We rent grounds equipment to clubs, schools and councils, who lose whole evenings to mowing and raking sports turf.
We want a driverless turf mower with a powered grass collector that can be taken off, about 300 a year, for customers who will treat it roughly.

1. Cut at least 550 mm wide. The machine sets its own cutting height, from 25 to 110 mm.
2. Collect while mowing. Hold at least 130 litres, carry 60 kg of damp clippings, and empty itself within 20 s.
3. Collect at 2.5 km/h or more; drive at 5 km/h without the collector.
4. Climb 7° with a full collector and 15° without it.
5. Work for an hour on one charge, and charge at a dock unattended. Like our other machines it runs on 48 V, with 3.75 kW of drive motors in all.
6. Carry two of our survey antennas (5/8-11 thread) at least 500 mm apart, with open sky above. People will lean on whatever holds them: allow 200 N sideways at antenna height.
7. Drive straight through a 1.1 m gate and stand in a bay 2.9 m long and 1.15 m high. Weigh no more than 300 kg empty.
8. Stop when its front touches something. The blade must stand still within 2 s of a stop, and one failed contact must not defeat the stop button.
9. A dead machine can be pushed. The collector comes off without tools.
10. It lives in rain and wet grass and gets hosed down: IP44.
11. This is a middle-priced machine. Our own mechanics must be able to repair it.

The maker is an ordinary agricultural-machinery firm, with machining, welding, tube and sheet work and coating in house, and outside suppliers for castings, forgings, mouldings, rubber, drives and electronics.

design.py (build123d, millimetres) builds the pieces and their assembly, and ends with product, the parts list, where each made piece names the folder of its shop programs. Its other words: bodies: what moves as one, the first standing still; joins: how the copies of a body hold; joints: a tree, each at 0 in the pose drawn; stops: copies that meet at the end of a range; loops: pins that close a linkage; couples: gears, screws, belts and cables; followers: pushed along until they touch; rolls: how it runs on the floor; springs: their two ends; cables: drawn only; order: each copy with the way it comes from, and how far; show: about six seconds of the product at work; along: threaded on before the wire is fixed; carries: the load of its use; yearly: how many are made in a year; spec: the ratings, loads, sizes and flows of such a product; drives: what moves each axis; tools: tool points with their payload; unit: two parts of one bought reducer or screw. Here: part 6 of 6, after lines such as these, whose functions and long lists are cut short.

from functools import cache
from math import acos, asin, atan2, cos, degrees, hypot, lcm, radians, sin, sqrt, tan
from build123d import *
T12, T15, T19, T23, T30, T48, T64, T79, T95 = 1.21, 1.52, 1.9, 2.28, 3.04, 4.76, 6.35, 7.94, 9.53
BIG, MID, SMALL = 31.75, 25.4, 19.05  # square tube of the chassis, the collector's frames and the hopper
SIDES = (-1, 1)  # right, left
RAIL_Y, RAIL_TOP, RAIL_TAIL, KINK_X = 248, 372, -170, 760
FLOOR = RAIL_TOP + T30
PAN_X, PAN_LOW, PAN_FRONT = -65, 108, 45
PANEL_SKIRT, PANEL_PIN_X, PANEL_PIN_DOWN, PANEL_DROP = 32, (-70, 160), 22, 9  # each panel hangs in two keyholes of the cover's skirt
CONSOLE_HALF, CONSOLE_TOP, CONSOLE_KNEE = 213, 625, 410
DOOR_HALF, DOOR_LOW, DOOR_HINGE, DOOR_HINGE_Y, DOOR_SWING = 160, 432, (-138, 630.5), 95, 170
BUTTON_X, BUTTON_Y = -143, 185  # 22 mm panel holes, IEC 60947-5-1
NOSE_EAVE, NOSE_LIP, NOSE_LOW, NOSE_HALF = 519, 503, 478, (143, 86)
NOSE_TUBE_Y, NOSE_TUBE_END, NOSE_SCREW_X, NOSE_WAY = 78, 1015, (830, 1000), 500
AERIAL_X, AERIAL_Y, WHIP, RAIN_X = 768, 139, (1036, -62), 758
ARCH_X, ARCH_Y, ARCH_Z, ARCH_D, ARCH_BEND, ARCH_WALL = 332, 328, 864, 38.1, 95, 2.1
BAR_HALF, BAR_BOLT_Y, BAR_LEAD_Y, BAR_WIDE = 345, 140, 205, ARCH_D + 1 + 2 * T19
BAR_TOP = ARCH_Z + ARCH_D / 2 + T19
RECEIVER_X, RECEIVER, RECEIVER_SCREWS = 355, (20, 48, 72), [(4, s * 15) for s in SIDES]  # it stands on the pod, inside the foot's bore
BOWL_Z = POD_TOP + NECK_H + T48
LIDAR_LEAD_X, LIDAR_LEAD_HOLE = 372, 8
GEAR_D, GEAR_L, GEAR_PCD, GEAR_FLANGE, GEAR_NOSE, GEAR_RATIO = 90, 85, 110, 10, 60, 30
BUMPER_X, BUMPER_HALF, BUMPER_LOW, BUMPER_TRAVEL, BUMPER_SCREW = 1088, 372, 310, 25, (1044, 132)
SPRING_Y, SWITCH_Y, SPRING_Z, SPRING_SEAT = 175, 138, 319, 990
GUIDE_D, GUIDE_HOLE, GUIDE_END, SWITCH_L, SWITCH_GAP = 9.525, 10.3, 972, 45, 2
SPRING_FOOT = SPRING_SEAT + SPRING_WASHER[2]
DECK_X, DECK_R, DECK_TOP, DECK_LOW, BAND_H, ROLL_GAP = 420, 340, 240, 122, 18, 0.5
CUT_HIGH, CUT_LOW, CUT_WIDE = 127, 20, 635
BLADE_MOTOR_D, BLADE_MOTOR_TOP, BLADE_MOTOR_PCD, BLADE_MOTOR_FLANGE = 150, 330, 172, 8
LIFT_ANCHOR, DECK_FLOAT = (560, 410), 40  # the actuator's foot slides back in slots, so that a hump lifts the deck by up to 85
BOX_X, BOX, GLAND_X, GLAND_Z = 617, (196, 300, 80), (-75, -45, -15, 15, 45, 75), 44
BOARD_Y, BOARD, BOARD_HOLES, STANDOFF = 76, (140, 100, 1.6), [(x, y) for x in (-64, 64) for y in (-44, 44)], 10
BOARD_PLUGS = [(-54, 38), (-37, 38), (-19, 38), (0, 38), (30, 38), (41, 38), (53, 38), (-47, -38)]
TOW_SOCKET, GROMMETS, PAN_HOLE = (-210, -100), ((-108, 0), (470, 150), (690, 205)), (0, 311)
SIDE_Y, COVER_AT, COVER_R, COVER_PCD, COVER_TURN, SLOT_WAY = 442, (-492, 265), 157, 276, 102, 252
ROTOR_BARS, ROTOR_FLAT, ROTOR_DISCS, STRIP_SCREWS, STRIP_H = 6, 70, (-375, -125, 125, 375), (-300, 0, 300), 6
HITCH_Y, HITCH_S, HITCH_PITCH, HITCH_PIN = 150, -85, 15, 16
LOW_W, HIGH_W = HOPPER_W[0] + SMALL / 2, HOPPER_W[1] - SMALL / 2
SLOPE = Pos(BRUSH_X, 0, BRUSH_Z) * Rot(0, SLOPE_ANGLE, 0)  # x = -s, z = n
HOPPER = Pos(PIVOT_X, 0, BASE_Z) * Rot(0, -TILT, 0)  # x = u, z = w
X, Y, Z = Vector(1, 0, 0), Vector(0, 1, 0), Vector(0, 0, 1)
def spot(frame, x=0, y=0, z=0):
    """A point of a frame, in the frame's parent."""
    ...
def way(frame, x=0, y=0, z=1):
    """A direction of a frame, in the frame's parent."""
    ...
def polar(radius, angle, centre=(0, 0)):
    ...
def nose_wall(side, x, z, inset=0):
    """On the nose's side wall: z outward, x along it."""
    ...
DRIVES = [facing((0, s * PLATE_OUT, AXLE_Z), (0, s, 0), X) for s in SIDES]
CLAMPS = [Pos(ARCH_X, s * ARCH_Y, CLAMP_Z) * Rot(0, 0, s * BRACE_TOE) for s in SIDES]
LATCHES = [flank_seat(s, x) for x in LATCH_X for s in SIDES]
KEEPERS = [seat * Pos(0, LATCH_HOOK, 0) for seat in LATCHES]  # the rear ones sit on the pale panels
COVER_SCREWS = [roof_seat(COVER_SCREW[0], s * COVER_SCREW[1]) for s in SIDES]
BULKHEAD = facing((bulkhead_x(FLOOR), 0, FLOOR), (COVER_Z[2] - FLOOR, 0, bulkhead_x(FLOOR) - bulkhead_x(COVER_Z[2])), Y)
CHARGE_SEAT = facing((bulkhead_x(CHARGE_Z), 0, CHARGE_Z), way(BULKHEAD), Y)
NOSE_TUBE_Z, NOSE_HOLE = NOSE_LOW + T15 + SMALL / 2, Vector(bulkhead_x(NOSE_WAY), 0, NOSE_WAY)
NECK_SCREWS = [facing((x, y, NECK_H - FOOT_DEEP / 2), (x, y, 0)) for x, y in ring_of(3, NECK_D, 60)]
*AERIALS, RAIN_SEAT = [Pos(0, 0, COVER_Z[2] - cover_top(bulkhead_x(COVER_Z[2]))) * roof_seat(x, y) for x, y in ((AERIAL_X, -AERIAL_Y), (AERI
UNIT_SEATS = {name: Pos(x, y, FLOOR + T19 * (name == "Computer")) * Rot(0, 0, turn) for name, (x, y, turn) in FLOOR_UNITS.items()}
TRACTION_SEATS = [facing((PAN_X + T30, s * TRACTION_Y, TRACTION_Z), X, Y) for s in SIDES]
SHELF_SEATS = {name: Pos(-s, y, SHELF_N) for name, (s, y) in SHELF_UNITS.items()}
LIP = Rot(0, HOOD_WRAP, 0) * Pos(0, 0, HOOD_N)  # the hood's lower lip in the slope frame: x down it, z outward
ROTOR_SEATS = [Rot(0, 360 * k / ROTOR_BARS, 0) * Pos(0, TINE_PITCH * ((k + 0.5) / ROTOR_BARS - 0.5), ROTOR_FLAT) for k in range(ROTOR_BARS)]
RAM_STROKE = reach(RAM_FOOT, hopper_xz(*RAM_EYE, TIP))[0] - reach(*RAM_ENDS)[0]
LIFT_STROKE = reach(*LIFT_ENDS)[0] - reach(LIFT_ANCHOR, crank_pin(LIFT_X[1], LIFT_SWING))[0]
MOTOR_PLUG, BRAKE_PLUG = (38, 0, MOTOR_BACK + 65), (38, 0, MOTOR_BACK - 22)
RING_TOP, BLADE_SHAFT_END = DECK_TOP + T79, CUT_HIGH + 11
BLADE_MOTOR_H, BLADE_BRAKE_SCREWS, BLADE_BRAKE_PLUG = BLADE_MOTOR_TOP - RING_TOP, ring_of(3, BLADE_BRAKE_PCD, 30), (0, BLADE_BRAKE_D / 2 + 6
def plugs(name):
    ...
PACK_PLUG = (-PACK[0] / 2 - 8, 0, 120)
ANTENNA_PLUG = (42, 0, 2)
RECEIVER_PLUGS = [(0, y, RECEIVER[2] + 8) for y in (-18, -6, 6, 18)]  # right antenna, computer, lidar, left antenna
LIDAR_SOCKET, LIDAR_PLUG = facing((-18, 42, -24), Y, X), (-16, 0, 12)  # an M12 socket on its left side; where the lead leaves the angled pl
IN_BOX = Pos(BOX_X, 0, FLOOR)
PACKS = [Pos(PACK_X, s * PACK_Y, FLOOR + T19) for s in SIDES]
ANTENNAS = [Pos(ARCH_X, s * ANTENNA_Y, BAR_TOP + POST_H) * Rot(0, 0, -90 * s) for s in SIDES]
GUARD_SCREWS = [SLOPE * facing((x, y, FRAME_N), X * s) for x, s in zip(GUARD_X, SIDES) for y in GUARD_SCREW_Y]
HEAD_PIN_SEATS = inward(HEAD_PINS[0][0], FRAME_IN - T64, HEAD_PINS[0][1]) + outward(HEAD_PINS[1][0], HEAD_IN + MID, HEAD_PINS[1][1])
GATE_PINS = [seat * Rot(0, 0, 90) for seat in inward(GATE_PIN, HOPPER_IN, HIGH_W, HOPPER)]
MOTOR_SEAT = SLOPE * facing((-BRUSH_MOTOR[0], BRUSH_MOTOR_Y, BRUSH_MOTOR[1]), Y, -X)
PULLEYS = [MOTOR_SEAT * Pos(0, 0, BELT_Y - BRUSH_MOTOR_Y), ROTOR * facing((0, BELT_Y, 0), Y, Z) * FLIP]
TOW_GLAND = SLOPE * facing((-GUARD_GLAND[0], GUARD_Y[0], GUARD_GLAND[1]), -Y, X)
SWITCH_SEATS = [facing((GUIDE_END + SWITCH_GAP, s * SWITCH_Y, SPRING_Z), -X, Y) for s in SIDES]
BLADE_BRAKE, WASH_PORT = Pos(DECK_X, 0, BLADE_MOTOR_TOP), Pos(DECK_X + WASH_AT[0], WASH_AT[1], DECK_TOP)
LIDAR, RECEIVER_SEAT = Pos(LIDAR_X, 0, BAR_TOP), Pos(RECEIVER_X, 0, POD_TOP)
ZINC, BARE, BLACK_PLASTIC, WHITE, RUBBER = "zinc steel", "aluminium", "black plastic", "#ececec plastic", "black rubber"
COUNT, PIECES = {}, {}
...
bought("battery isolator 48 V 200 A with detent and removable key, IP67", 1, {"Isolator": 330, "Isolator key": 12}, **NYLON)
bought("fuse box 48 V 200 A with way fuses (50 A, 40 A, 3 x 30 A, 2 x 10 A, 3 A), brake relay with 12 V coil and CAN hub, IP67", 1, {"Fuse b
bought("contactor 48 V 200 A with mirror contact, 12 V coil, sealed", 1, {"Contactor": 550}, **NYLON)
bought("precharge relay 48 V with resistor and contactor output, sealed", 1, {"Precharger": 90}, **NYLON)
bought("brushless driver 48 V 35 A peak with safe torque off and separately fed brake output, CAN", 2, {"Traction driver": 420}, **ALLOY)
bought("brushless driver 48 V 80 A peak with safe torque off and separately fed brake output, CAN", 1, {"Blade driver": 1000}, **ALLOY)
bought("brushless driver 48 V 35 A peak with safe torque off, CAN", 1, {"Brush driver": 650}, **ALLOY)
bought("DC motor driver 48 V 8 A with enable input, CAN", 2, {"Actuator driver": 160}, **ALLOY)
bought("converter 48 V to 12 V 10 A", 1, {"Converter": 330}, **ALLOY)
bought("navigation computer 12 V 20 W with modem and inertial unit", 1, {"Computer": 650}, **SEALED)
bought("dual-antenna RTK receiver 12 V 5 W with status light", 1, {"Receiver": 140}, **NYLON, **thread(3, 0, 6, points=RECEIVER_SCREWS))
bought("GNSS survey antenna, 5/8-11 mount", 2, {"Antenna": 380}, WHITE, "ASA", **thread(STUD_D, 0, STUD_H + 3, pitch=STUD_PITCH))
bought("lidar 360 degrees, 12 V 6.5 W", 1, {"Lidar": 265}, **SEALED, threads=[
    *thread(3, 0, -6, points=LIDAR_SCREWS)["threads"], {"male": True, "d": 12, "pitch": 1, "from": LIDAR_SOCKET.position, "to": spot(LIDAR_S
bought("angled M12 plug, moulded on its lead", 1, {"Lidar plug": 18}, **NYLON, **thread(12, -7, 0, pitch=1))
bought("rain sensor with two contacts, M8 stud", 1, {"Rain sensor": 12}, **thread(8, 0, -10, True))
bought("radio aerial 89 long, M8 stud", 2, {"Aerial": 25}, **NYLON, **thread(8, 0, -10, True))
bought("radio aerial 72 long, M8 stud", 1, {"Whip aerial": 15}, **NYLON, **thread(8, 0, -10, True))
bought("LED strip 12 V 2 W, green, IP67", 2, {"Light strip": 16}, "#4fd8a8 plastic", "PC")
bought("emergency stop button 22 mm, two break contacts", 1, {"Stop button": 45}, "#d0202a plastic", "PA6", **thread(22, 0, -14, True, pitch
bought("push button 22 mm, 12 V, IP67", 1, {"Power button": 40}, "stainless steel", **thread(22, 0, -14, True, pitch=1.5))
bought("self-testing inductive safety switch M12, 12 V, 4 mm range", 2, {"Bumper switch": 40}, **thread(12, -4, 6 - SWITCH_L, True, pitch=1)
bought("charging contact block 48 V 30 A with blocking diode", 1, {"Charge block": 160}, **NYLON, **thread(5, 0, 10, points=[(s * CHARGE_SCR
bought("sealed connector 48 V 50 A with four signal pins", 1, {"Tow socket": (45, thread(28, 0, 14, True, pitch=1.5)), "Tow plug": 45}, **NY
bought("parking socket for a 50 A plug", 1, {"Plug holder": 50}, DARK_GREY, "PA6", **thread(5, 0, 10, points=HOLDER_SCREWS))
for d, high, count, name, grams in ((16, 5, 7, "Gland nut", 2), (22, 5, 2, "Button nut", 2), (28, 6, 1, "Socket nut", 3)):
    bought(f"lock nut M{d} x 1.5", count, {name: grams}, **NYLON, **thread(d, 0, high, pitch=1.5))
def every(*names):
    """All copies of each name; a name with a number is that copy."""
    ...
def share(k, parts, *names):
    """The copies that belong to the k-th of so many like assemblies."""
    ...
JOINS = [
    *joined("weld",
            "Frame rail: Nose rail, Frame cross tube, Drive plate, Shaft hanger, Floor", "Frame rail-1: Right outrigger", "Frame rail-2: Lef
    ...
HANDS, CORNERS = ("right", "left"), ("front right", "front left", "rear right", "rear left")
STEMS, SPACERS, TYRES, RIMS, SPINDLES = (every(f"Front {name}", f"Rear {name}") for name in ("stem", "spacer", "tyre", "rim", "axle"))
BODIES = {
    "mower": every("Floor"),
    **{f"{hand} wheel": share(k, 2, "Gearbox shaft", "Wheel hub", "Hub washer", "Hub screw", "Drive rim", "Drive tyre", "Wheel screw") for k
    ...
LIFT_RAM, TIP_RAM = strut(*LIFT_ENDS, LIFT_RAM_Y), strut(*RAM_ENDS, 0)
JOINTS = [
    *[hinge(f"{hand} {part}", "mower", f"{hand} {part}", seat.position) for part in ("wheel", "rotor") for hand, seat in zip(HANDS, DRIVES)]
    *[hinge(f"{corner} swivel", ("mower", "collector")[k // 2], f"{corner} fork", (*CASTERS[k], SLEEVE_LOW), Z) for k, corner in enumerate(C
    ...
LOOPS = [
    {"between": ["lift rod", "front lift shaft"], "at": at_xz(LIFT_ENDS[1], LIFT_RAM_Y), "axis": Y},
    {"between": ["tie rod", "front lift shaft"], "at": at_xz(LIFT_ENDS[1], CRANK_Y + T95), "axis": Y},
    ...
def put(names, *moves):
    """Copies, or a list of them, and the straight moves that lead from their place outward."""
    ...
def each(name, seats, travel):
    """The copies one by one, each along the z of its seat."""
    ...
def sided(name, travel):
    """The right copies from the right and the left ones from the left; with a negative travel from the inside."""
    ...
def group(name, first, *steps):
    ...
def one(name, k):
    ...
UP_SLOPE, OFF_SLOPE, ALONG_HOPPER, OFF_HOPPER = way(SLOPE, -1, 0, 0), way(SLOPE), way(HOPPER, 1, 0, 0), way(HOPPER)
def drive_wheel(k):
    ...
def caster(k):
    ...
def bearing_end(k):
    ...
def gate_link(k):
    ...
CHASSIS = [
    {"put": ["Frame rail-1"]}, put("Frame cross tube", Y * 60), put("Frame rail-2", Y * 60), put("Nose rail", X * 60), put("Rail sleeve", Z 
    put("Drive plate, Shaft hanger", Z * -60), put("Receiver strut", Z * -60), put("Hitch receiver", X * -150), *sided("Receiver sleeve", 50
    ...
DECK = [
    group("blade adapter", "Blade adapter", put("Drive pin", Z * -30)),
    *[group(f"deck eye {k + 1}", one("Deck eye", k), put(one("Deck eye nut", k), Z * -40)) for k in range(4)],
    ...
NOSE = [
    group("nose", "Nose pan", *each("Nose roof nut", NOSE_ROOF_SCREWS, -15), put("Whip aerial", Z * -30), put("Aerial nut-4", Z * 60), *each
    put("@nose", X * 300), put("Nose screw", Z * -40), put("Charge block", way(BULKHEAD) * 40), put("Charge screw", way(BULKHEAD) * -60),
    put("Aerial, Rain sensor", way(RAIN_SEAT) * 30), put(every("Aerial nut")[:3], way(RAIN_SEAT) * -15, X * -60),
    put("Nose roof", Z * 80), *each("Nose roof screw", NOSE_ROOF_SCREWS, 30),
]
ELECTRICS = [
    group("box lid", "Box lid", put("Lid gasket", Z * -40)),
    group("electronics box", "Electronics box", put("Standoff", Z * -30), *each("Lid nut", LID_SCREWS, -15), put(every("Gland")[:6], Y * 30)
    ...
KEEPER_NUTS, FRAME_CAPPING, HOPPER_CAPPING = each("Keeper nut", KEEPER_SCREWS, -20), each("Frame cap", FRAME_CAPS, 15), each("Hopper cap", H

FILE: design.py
COVER_AND_ARCH = [
    put("Arch socket", Z * 200), put("Socket screw", Z * -50), put("Cable bush", Z * -30),
    group("dome", "Dome foot", *[put(name, Z * 90) for name in ("Dome bowl", "Light ring", "Dome")]), group("lidar", "Lidar", put("Lidar plug", Y * 20)),
    group("antenna bar", "Antenna bar", put("Sensor pod", Z * 60), put("Dome neck", Z * 30), put("Antenna post", Z * 30), put("Post screw", Z * -60),
          put("Pod bush", Z * 40), put("Receiver", Z * 40), put("Receiver screw", Z * -60), put("@lidar", Z * -70), put("Lidar screw", Z * 50), put("@dome", Z * 100), *each("Neck screw", NECK_SCREWS, 30), put("Antenna", Z * 40)),
    put("Arch", Z * 300), put("Arch set screw", X * -25, Z * 200), put("@antenna bar", Z * 80), put("Bar screw", X * -80), put("Bar nut", X * 40), put("Lead bush", Z * 20),
    *[step for k, (s, clamp) in enumerate(zip(SIDES, CLAMPS)) for left in [way(clamp, 0, 1, 0)] for step in (
        group(f"{HANDS[k]} brace", one("Arch brace", k), put(one("Brace insert", k), Z * -40)), put(f"@{HANDS[k]} brace", Y * s * 200),
        put(one("Clamp left half", k), left * 60), put(one("Clamp right half", k), left * -60), put(share(k, 2, "Clamp screw"), left * -60))],
    put("Brace screw", Z * -90),
    group("top cover", "Top cover", *KEEPER_NUTS[4:], put("Cover stiffener", Z * -40), *each("Cover screw", COVER_SCREWS, 30), *each("Cover nut", COVER_SCREWS, -30)),
    put("@top cover", Z * 110, X * 1250),
    *[step for k, (hand, seat) in enumerate(zip(HANDS, KEEPERS)) for step in (
        group(f"{hand} panel", f"{hand.title()} panel", put(every("Panel pin")[k::2], way(seat) * 20), *KEEPER_NUTS[2 * k:2 * k + 2]),
        put(f"@{hand} panel", way(seat, 0, 1, 0) * PANEL_DROP, way(seat) * 6, Y * SIDES[k] * 250))],
    *[put(share(k, 4, *names), way(seat) * 60) for k, seat in enumerate(LATCHES) for names in (["Latch base", "Latch strap", "Latch keeper"], ["Latch screw", "Keeper screw"])],
    *[step for k in (0, 1) for step in (group(f"{HANDS[k]} hitch arm", one("Hitch cheek", 2 * k), put(one("Hitch strap", k), Y * 40), put(one("Hitch cheek", 2 * k + 1), Y * 40),
                                              put(one("Hitch boss", k), Y * 60)),
                                        put(f"@{HANDS[k]} hitch arm", X * -220))],
    *sided("Hitch bolt", 150), *sided("Hitch nut", -40), *drive_wheel(0), *drive_wheel(1),
]
BRUSH_HEAD = [
    group("rotor", "Rotor shaft", *[put(f"Rotor disc-{n}", Y * travel) for n, travel in ((2, -400), (1, -150), (3, 400), (4, 150))],
          *each("Tine bar", ROTOR_SEATS, 40), *each("Tine strip", ROTOR_SEATS, 40), *[put(share(k, ROTOR_BARS, "Strip screw"), way(seat) * 150) for k, seat in enumerate(ROTOR_SEATS)],
          put("Rotor key", Z * 30), put("Brush pulley", Y * 90), put("Pulley set screw-2", way(PULLEYS[1], 0, 1, 0) * 70)),
    group("brush motor", "Brush motor, Brush motor shaft", put("Motor pulley", Y * 40), put("Pulley set screw-1", way(PULLEYS[0], 0, 1, 0) * 40)),
    group("motor cover", "Motor cover", put("Gland-7", Y * -30), put("Gland nut-7", Y * 30, OFF_SLOPE * -100)),
    group("driver shelf", "Driver shelf", put("Shelf nut", OFF_SLOPE * -20)),
    *[group(f"{HANDS[k]} side plate", one("Side plate", k), put(every("Side plate nut")[k::2], Y * -s * 20)) for k, s in enumerate(SIDES)],
    group("brush head", "Slope tube-1", put("Head cross tube", Y * 40), put("Slope tube-2", Y * 40), put("Upper link, Lower link", X * -60), put("Hitch lug", UP_SLOPE * -40), put("Leg bracket", X * 60),
          *FRAME_CAPPING[:8], put("Belt guard", Y * -60), put("@driver shelf", OFF_SLOPE * 80), put("Motor bracket", OFF_SLOPE * 80), put("Hood packer", OFF_SLOPE * -40), put("Hood", OFF_SLOPE * -20, Z * -700),
          *[put(f"@{hand} side plate", Y * s * 60) for hand, s in zip(HANDS, SIDES)], *sided("Hood cheek", -60), put("Chute floor", X * -150),
          put("Plug holder", OFF_SLOPE * 60), put("Holder screw", OFF_SLOPE * -40),
          *[put(name, way(SLOPE * LIP) * travel) for name, travel in (("Flap", 40), ("Flap strip", 40), ("Flap screw", -40), ("Flap nut", 40))],
          put("@rotor", Vector(*polar(420, SLOT_WAY)).rotate(Axis.X, 90)), put("Motor nut plate", OFF_SLOPE * 120),
          put("@brush motor", Y * -40, OFF_SLOPE * 120), put("Brush motor screw", Y * -240),
          {"put": every("Belt"), "in_place": "threaded"}, *bearing_end(0), *bearing_end(1), *sided("Round cover screw", 60),
          put("Brush driver, Actuator driver-2", OFF_SLOPE * 100), put("Shelf screw", OFF_SLOPE * 100), *each("Rivet nut", GUARD_SCREWS, 30), put("@motor cover", OFF_SLOPE * 130),
          *each("Motor cover screw", GUARD_SCREWS, 30), *sided("Hitch bush", 30),
          put("Parking leg", Y * -60), put("Leg bolt", Y * 40), put("Leg nut", Y * -30)),
]
COLLECTOR = [
    group("hopper", "Hopper low rail-1", put("Hopper cross tube-1, Hopper cross tube-2, Ram beam", Y * 40), put("Hopper low rail-2", Y * 40), put("Ram clevis", OFF_HOPPER * -60),
          put("Rear upright, Front upright", OFF_HOPPER * 40), put("Hopper cross tube-3", X * 60), put("Hopper tub", ALONG_HOPPER * -700),
          put("Hopper top rail", OFF_HOPPER * 40), put("Roof cross tube", OFF_HOPPER * 40), *sided("Pivot cheek", 40), *sided("Pivot clevis", 40), *HOPPER_CAPPING[:4]),
    group("tailgate", "Gate post-1", put("Gate low tube", Y * 40), put("Gate post-2", Y * 40), put("Gate stay", ALONG_HOPPER * 40), put("Gate arm", OFF_HOPPER * 40),
          put("Gate top tube", OFF_HOPPER * 40), *HOPPER_CAPPING[4:], put("Gate screen", ALONG_HOPPER * 400), *sided("Link stud", 50), put("Gate lip", ALONG_HOPPER * -30), put("Lip screw", ALONG_HOPPER * -40)),
    group("collector", "Base rail-1", put("Base cross tube", Y * 40), put("Base rail-2", Y * 40), *sided("Link sleeve", 50), *sided("Pivot sleeve", 50),
          put("Spine", Z * 50), put("Caster tube", Z * 50), put("Caster plate-1, Caster plate-2, Ram plate", Z * -60), put("Caster plate-3, Caster plate-4", Z * 60),
          put("Rear sleeve", Z * 80), put("Post", Z * 40), put("Post stay", X * -60), *sided("Upper post lug", -30), *sided("Lower post lug", -30), put("Rest bar", Z * 50),
          *FRAME_CAPPING[8:], put("Buffer", Z * 60), put("Buffer nut", Z * -60), *caster(2), *caster(3),
          put("@brush head", X * 200), *each("Head pin", HEAD_PIN_SEATS, 80), put("Head clip", X * 40),
          put("@hopper", Z * 500), *sided("Pivot bolt", 70), *[put(one("Pivot nut", k), Y * -s * 30, X * -60) for k, s in enumerate(SIDES)],
          group("tip actuator", "Tip actuator, Tip rod", put("Ram foot sleeve, Ram eye sleeve", Y * 70)), put("@tip actuator", Z * -300),
          put("Ram foot bolt", Y * -100), put("Ram eye bolt", Y * -70), put("Ram nut", Y * 40),
          put("@tailgate", ALONG_HOPPER * -420), put(share(0, 2, "Gate spacer"), OFF_HOPPER * 40), *[put(one("Gate pin", k), Y * -s * 70, OFF_HOPPER * 40) for k, s in enumerate(SIDES)],
          *[put(one("Gate spacer", k + 2), Y * s * 30) for k, s in enumerate(SIDES)],
          *[put([copy], way(seat, 1, 0, 0) * 40) for copy, seat in zip(every("Gate clip"), GATE_PINS)], put("Hopper roof", OFF_HOPPER * 60), put("Roof screw", OFF_HOPPER * 40),
          *gate_link(0), *gate_link(1), *sided("Stud washer", 30), put("Stud clip", ALONG_HOPPER * 40), *sided("Link bolt", 80), *sided("Link bolt nut", -40)),
    put("@collector", UP_SLOPE * 70, X * -300), *sided("Hitch pin", 70), *[put(one("Hitch clip", k), X * 40, Y * -s * 7, Z * -320) for k, s in enumerate(SIDES)],
]


def flattened(steps):
    """Groups stand ahead of the steps of the group that takes them in."""
    flat = []
    for step in steps:
        if "group" in step:
            flat += flattened([inner for inner in step["steps"] if "group" in inner])
            step = {**step, "steps": [inner for inner in step["steps"] if "group" not in inner]}
        flat.append(step)
    return flat


ORDER = flattened([*CHASSIS, *DECK, *NOSE, *ELECTRICS, *COVER_AND_ARCH, *BRUSH_HEAD, *COLLECTOR])

# ================================================================ cables
def lead(d, *route):
    """A cable through points, or (point, heading); a name in the route is the body that carries what follows."""
    body, stops = "mower", []
    for item in route:
        if isinstance(item, str):
            body = item
        else:
            stops.append((body, Vector(item[0]), Vector(item[1])) if len(tuple(item)) == 2 else (body, Vector(item), None))
    through = [[body, at, (heading or (at - stops[k - 1][1]).normalized() + (stops[k + 1][1] - at).normalized()).normalized()] for k, (body, at, heading) in enumerate(stops)]
    return {"d": d, "finish": RUBBER, "through": through}


def leave(name, k, seat=None):
    seat = seat or UNIT_SEATS[name]
    return spot(seat, *plugs(name)[k]), way(seat)


def enter(*socket):
    at, heading = leave(*socket)
    return at, -heading


def backward(route):
    return [(item[0], -Vector(item[1])) if len(tuple(item)) == 2 else item for item in reversed(route)]


def past_packs(side, z):
    return [((-55, side * 183, z), X), ((325, side * 183, z), X)]


def through_gland(k, dx=0, dz=0):
    return [((BOX_X + GLAND_X[k] + dx, y, FLOOR + GLAND_Z + dz), -Y) for y in (BOX[1] / 2 + 30, BOX[1] / 2 - 10)]


def board_plug(j):
    return spot(IN_BOX, BOARD_PLUGS[j][0], BOARD_Y + BOARD_PLUGS[j][1], STANDOFF + BOARD[2] + 9), -Z


def to_board(j, k, dx=0, dz=0):
    """Through the k-th gland to the j-th plug of the control board."""
    return [*through_gland(k, dx, dz), board_plug(j)]


def above_gland(k, dx=0):
    return (BOX_X + GLAND_X[k] + dx, BOX[1] / 2 + 62, FLOOR + GLAND_Z + 32), -Z


def on_slope(s, y, n, *heading):
    return (spot(SLOPE, -s, y, n), way(SLOPE, -heading[0], *heading[1:])) if heading else spot(SLOPE, -s, y, n)


BRUSH_DRIVER, HOPPER_DRIVER = (SLOPE * SHELF_SEATS[name] for name in ("Brush driver", "Actuator driver"))


def traction_leads(k):
    s, seat = SIDES[k], TRACTION_SEATS[k]
    x, y = GROMMETS[0][0], s * 5
    return [lead(9, leave("Fuse box", 3 + k), ((-136, 9 + 7 * s, 468), (1, -0.3, 0)), ((x, y, 436), -Z), ((x, y, 352), -Z), ((PAN_X - 4, y, PAN_HOLE[1]), X), ((0, s * 10, 322), X),
                 ((36, s * 24, 285), -Z), enter("Traction driver", 1 - s, seat)),
            lead(8, leave("Traction driver", 1 + s, seat), (40, s * 110, 232), ((66, s * 122, 190), -Z), (spot(DRIVES[k], *MOTOR_PLUG), -X)),
            lead(4, leave("Traction driver", 1, seat), (30, s * 58, 230), ((56, s * 42, 180), -Z), (spot(DRIVES[k], *BRAKE_PLUG), -X))]


def pack_pole(k, pole):
    return spot(PACKS[k], PACK_PLUG[0], 5 * pole, PACK_PLUG[2]), -X


def aerial_lead(k, *outside):
    dx, dz = polar(2.5, 45 + 90 * k)
    x = leave("Computer", k + 1)[0].X
    return lead(3, leave("Computer", k + 1), ((x, -66, 446), Y), *backward(through_gland(3, dx, dz)), ((BOX_X + GLAND_X[3] + 10, 205, 450 + dz), Z), *outside)


def to_receiver(k, x, bow):
    """Up through the dome's foot at x, and in a bow to the k-th socket."""
    plug, side = spot(RECEIVER_SEAT, *RECEIVER_PLUGS[k]), 1 if x > RECEIVER_X else -1
    return [((x, plug.Y * 0.6, BOWL_Z), Z), (plug + X * 2 * bow * side, Z), (plug + X * bow * side + Z * bow, X * -side), (plug, -Z)]


def light_lead(s):
    wall = nose_wall(s, 830, NOSE_LOW + 14, T15)
    return lead(3, *backward([above_gland(4, 2 * s), *to_board(4 + (s > 0), 4, 2 * s, 2)]), (690, 175, 490), (745, 20 + 4 * s, 506), (NOSE_HOLE - way(BULKHEAD) * 12 + Y * 3.5 * s, way(BULKHEAD)),
                (NOSE_HOLE + way(BULKHEAD) * 8 + Y * 3.5 * s, way(BULKHEAD)), ((816, s * NOSE_TUBE_Y, NOSE_TUBE_Z + 16), Y * s), (spot(wall, 0, 0, -12), way(wall)), (wall.position, way(wall)))


def antenna_lead(k):
    s, low = SIDES[k], ARCH_Z + 9
    return lead(3, *backward(to_receiver(3 * k, ARCH_X + 6, 10)), ((ARCH_X + 2, s * 4, BAR_TOP - 3), (-0.2, 0, -1)), ((ARCH_X, s * 18, low - 3), Y * s), ((ARCH_X, s * BAR_BOLT_Y, low), Y * s),
                ((ARCH_X, s * (BAR_LEAD_Y - 14), low - 5), Y * s), ((ARCH_X, s * (BAR_LEAD_Y + 1), BAR_TOP), (0, s * 0.3, 1)), ((ARCH_X, s * 235, BAR_TOP + 20), (0, s, 0.3)),
                (spot(ANTENNAS[k], *ANTENNA_PLUG), Z))


# 48 V, 92 A rated and 200 A peak for seconds: two packs in parallel -> isolator with its key -> fuse box -> contactor -> the fuse box's switched bar.
#   Each lead from that bar carries the supply, the CAN pair and the torque-off pair, and the brake's feed where there is one: traction drivers (35 A peak each) -> wheel motors with their encoders, and brakes;
#   blade driver (80 A peak) -> blade motor with its Hall sensors, and brake; actuator driver (8 A) -> lift actuator with its potentiometer;
#   tow socket (50 A, for 43 A peak) -> brush driver -> brush motor, and -> second actuator driver, its current limit set for 2 kN -> tipping actuator.
#   The charging contacts (30 A) and the converter hang on the unswitched bar, behind the isolator.
#   Cores: 16 mm2 from each pack, 25 mm2 to the contactor, 6 mm2 to blade driver and charging contacts, 4 mm2 to the collector, 2.5 mm2 to the wheels, 1 mm2 to converter and lift driver.
#   Each way has a slow fuse of its own: blade driver 50 A, charging contacts 40 A, collector 30 A, each wheel 30 A, converter and lift driver 10 A each, the brakes' feed 3 A.
# 12 V, 10 A: converter -> the control board's load switch, which the power button latches and the board lets go after shutting down -> computer (20 W) -> receiver,
#   antennas, lidar and rain sensor; light strips; bumper switches.
# Stop, in two channels: relay 1 -> the stop button's first contact -> precharger -> contactor coil, and relay 2 -> its second contact -> every driver's torque-off input,
#   which also cuts the brake outputs, whatever the coasting blade feeds into the bar. The three brakes fall in, and the blade stands within 2 s.
#   The first contact's line also runs back through the board to the coil of the brake relay in the fuse box. That relay feeds the brake outputs from the unswitched bar,
#   so the first channel alone drops the brakes too.
#   The board reads back the contactor's mirror contact, the brakes' feed and the torque-off line before each start; the precharger fills the drivers before the contactor closes.
#   Both relay coils are fed through the two bumper switches in series: a touch, a broken lead or a pulled plug drops them. Holding the power button bridges them, to back off.
# Rated currents are 18 A for each wheel and the brush and 37 A for the blade. The computer's inertial unit tells lift and tilt.
# The ties that hold the cables to the frame every 200 mm are left off
CABLES = [
    lead(9, pack_pole(0, -1), enter("Isolator", 1)),
    lead(9, pack_pole(1, -1), ((-124, 40, 503), -Y), ((-124, -112, 503), -Y), enter("Isolator", 0)),
    lead(9, pack_pole(0, 1), (-143, -42, 486), enter("Fuse box", 2)),
    lead(9, pack_pole(1, 1), enter("Fuse box", 6)),
    lead(11, leave("Isolator", 2), ((-143, -66.5, 473), (-0.8, 1, 0)), enter("Fuse box", 0)),
    lead(11, leave("Fuse box", 13), ((-189, 94, 481), (0.25, 1, 0)), enter("Contactor", 0)),
    lead(11, leave("Contactor", 2), ((-188, 106, 510), -Y), enter("Fuse box", 12)),
    *traction_leads(0), *traction_leads(1),
    lead(13, leave("Fuse box", 5), (-148, 85, 520), (-105, 160, 518), *past_packs(1, 500), ((379, 118, 500), -Y), enter("Blade driver", 0)),
    lead(12, leave("Blade driver", 2), ((471, 100, 488), Y), ((*GROMMETS[1], 430), -Z), ((*GROMMETS[1], RAIL_TOP - 6), -Z), ((506, 150, 330), X),
         "deck", ((541, 150, 295), -Z), ((506, 150, 260), -X), ((446, 138, 278), (-1, -0.7, 0.5)), ((DECK_X, BLADE_MOTOR_D / 2 + 8, RING_TOP + 45), -Y)),
    lead(4, leave("Blade driver", 1), ((443, 100, 480), (0.35, 1, 0)), ((GROMMETS[1][0] - 9, GROMMETS[1][1], 430), -Z), ((GROMMETS[1][0] - 9, GROMMETS[1][1], RAIL_TOP - 6), -Z),
         ((425, 172, 335), (-1, 0.4, -0.2)), "deck", ((388, 140, 325), -Y), (spot(BLADE_BRAKE, *BLADE_BRAKE_PLUG), -Y)),
    lead(6, leave("Fuse box", 7), (-175, -80, 520), (-112, -165, 518), *past_packs(-1, 512), (392, -115, 485), enter("Converter", 0)),
    lead(6, leave("Fuse box", 8), (-178, -62, 528), (-112, -165, 526), *past_packs(-1, 490), (385, -155, 462), enter("Actuator driver", 0)),
    lead(5, leave("Actuator driver", 1), (436, -150, 480), ((450, -185, 500), -Y), "lift actuator", (spot(LIFT_RAM, 95, 0, -57), -Z)),
    lead(11, leave("Fuse box", 1), (-150, -60, 528), (-105, -160, 534), *past_packs(-1, 527), (520, -130, 505), ((700, -14, 478), (1, 0.3, -0.4)),
         (CHARGE_SEAT.position, way(CHARGE_SEAT))),
    lead(10, leave("Fuse box", 9), ((-204, -53, 484), -Y), ((*TOW_SOCKET, 430), -Z), ((*TOW_SOCKET, RAIL_TOP + 22), -Z)),
    lead(6, leave("Converter", 1), (470, -30, 455), (500, 60, 462), (505, 170, 440), (522, 205, 422), *to_board(0, 0)),
    lead(6, leave("Fuse box", 10), (-178, 58, 535), (-110, 160, 532), *past_packs(1, 514), (525, 205, 497), above_gland(1), *to_board(1, 1)),
    lead(6, leave("Contactor", 1), ((-153, 130, 480), (1, -0.5, 0)), enter("Precharger", 0)),
    lead(5, leave("Precharger", 1), ((-136, 165, 500), (-0.1, 0.25, 1)), ((BUTTON_X - 5, BUTTON_Y, CONSOLE_TOP - 42), Z)),
    lead(5, ((BUTTON_X + 5, BUTTON_Y, CONSOLE_TOP - 42), -Z), (-112, 184, 536), *past_packs(1, 524), (550, 205, 505), above_gland(2, 2.2), *to_board(3, 2, 2.2)),
    lead(4, ((BUTTON_X, -BUTTON_Y, CONSOLE_TOP - 42), -Z), ((-135, -150, 550), Y), ((-128, 120, 548), Y), (-100, 172, 538), *past_packs(1, 531), (545, 205, 512), above_gland(2, -2.2),
         *to_board(2, 2, -2.2)),
    lead(4, *backward(to_board(6, 4, 0, -2)), ((682, 203, 400), (0.3, 0, -1)), ((GROMMETS[2][0] + 5, GROMMETS[2][1], 362), -Z), ((730, 215, 332), X), (860, 215, 322), ((945, SWITCH_Y + 3, 294), X),
         ((GUIDE_END + SWITCH_GAP + SWITCH_L, SWITCH_Y + 3, 294), X), ((GUIDE_END + SWITCH_GAP + SWITCH_L + 13, SWITCH_Y + 3, 306.5), Z), (spot(SWITCH_SEATS[1], 2.5, 0, -SWITCH_L), -X)),
    lead(4, (spot(SWITCH_SEATS[1], -2.5, 0, -SWITCH_L), X), *[((1037, s * (SWITCH_Y - 20), SPRING_Z), -Y) for s in SIDES[::-1]], (spot(SWITCH_SEATS[0], 0, 0, -SWITCH_L), -X)),
    light_lead(-1), light_lead(1),
    lead(5, leave("Computer", 0), ((570, -60, 449), Y), ((570, 15, 425), (0, 1, -0.6)), board_plug(7)),
    aerial_lead(0, (670, 150, 490), (735, -100, 485), (spot(AERIALS[0], 0, 0, -10), way(AERIALS[0]))),
    aerial_lead(1, (690, 185, 480), (750, 145, 490), (spot(AERIALS[1], 0, 0, -10), way(AERIALS[1]))),
    aerial_lead(2, (680, 165, 497), (742, 20, 511), (NOSE_HOLE - way(BULKHEAD) * 12 + Z * 4, way(BULKHEAD)), (NOSE_HOLE + way(BULKHEAD) * 8 + Z * 4, way(BULKHEAD)), ((1015, -56, 508), X),
                ((*WHIP, NOSE_LOW + 10), -Z)),
    aerial_lead(3, (670, 140, 486), (730, 5, 488), (spot(RAIN_SEAT, 0, 0, -10), way(RAIN_SEAT))),
    lead(6, leave("Computer", 5), ((666, -60, 451), Y), *backward(through_gland(5)), ((GROMMETS[2][0] - 3, GROMMETS[2][1], 395), -Z), ((GROMMETS[2][0] - 4, GROMMETS[2][1], 362), -Z),
         ((650, 228, 332), (-1, 0.8, 0)), (570, 282, 328), ((450, 305, 325), -X), (372, 322, 326), ((ARCH_X, ARCH_Y, RAIL_TOP - 6), Z), ((ARCH_X, ARCH_Y, ARCH_Z - ARCH_BEND), Z),
         ((ARCH_X, ARCH_Y - ARCH_BEND, ARCH_Z - 3), -Y), ((ARCH_X, BAR_BOLT_Y, ARCH_Z - 9), -Y), ((ARCH_X - 5, 26, ARCH_Z - 9), -Y), ((ARCH_X - 2, 0, BAR_TOP - 3), Z),
         *to_receiver(1, ARCH_X - 2, 18)),
    antenna_lead(0), antenna_lead(1),
    lead(4, (spot(LIDAR * LIDAR_SOCKET, *LIDAR_PLUG), -X), ((361, 40, 861), -Y), ((366, 15, 864), (0.3, -1, 0.3)), ((LIDAR_LEAD_X, 0, BAR_TOP - 4), Z), *to_receiver(2, LIDAR_LEAD_X, 12)),
    lead(10, ((*TOW_SOCKET, RAIL_TOP - 42), -Z), ((-238, -100, 302), -X), ((-266, -100, 330), Z), "collector", on_slope(-45, -108, 270, 1, -0.4, 0), on_slope(0, -141, 264, 1, 0, 0),
         (spot(TOW_GLAND, 0, 0, 27), Y), (spot(TOW_GLAND, 0, 0, -10), Y), on_slope(114, -14, 297, 1, 0.2, 0.1), enter("Brush driver", 2, BRUSH_DRIVER)),
    lead(8, "collector", leave("Brush driver", 1, BRUSH_DRIVER), on_slope(190, 28, 297, 0, 1, 0), (spot(MOTOR_SEAT, 0, 0, -223), Y)),
    lead(6, "collector", leave("Brush driver", 0, BRUSH_DRIVER), on_slope(237, 50, 304, 0, 1, 0), enter("Actuator driver", 1, HOPPER_DRIVER)),
    lead(6, "collector", leave("Actuator driver", 0, HOPPER_DRIVER), on_slope(278, 128, 286, 0, 1, 0), on_slope(294, 398, 284, 0, 1, 0), on_slope(294, 427, 254, 0, 0, -1), on_slope(294, 427, 200, 0, 0, -1),
         (-655, 425, 470), (-700, 425, 360), (-760, 410, 317), (-860, 250, 317), (-930, 62, 317), ((-1180, 50, 317), -X), ((-1250, 52, 240), -Z),
         "tip actuator", (spot(TIP_RAM, 30, 60, -45), way(TIP_RAM, 0.6, -0.3, -1)), (spot(TIP_RAM, 37, 26, -55), -Y)),
]

WHEEL_RPM, BLADE_RPM, BRUSH_RPM = 100, 2800, 500
product = {
    "name": "Autonomous turf mower with towed grass collector",
    "yearly": 300,

    "pieces": PIECES,
    "bodies": BODIES,
    "joins": JOINS,
    "joints": JOINTS,
    "loops": LOOPS,
    "stops": [*[{"joint": "bumper", "at": at, "between": ["Bumper-1", "Bumper screw-1"]} for at in (0, BUMPER_TRAVEL)],
              *[{"joint": "deck float.slide", "at": at, "between": ["Anchor screw-1", "Actuator post-1"]} for at in (0, DECK_FLOAT)],
              {"joint": "door", "at": 0, "between": ["Console door-1", "Console-1"]}, {"joint": "door", "at": DOOR_SWING, "between": ["Hinge leaf-1", "Hinge foot-1"]},
              *[{"joint": "hitch", "at": s * HITCH_PITCH, "between": ["Hitch lug-1", "Hitch strap-1"]} for s in SIDES]],
    # Through arms, crank and rod, the deck's weight presses the actuator's foot to the front of its slots.
    "followers": [{"joint": "deck float.slide", "between": ["Anchor screw-1", "Actuator post-1"], "toward": -1}],
    "couples": [*[{"follows": f"{hand} rotor", "drive": f"{hand} wheel", "ratio": GEAR_RATIO, "between": share(k, 2, "Gearbox sun", "Gearbox shaft"), "unit": True} for k, hand in enumerate(HANDS)],
                {"follows": "brush motor", "drive": "brush", "between": ["Motor pulley-1", "Brush pulley-1"], "belt": "Belt-1"}],
    "rolls": {"along": X, "wheels": [*[[f"{hand} wheel", tyre] for hand, tyre in zip(HANDS, every("Drive tyre"))], *[[f"{corner} caster", tyre] for corner, tyre in zip(CORNERS, TYRES)]]},
    "springs": [{"copy": copy, "from": ["mower", (SPRING_FOOT, s * SPRING_Y, SPRING_Z)], "to": ["bumper", (BUMPER_X - T30, s * SPRING_Y, SPRING_Z)]} for copy, s in zip(every("Bumper spring"), SIDES)],
    "drives": [*[{"joint": f"{hand} wheel", "by": share(k, 2, "Wheel motor", "Wheel rotor"), "rated": 66, "peak": 120, "speed": 6 * WHEEL_RPM, "brake": True} for k, hand in enumerate(HANDS)],
               {"joint": "blade", "by": every("Blade motor", "Blade rotor"), "rated": 5, "peak": 11, "speed": 6 * BLADE_RPM, "brake": True},
               {"joint": "deck lift", "by": every("Lift actuator", "Lift rod"), "rated": 1500, "peak": 1800, "speed": 4, "brake": True},
               {"joint": "brush", "by": every("Brush motor", "Brush motor shaft"), "rated": 14, "peak": 28, "speed": 6 * BRUSH_RPM},
               {"joint": "hopper tip", "by": every("Tip actuator", "Tip rod"), "rated": 3000, "peak": 3600, "speed": 13, "brake": True}],
    "tools": [{"on": "Blade-1", "at": (DECK_X, 0, CUT_HIGH), "payload_kg": 0}, {"on": "Hopper tub-1", "at": spot(HOPPER, 300, 0, LOW_W + SMALL / 2), "payload_kg": 60}],
    "carries": [{"on": ["Hopper tub-1"], "newtons": 600}],
    "cables": CABLES,
    "order": ORDER,
    "show": [{"light": True, "seconds": 0.3},
             {"move": {"deck lift": -0.6 * LIFT_STROKE, "blade": 720, "brush": 180, "hitch": 0}, "seconds": 1},
             {"move": {"roll": 700, "blade": 4320, "brush": 1440, "hitch": 0}, "seconds": 2.2, "steady": True},
             {"move": {"deck lift": 0, "hopper tip": RAM_STROKE, "hitch": 0}, "seconds": 1.7},
             {"move": {"hopper tip": 0, "hitch": 0}, "seconds": 1.2}],
    "spec": {"size": [2548, 980, 1012], "grams": 270000, "volts": 48, "watts": 3750, "ip": 44},
}
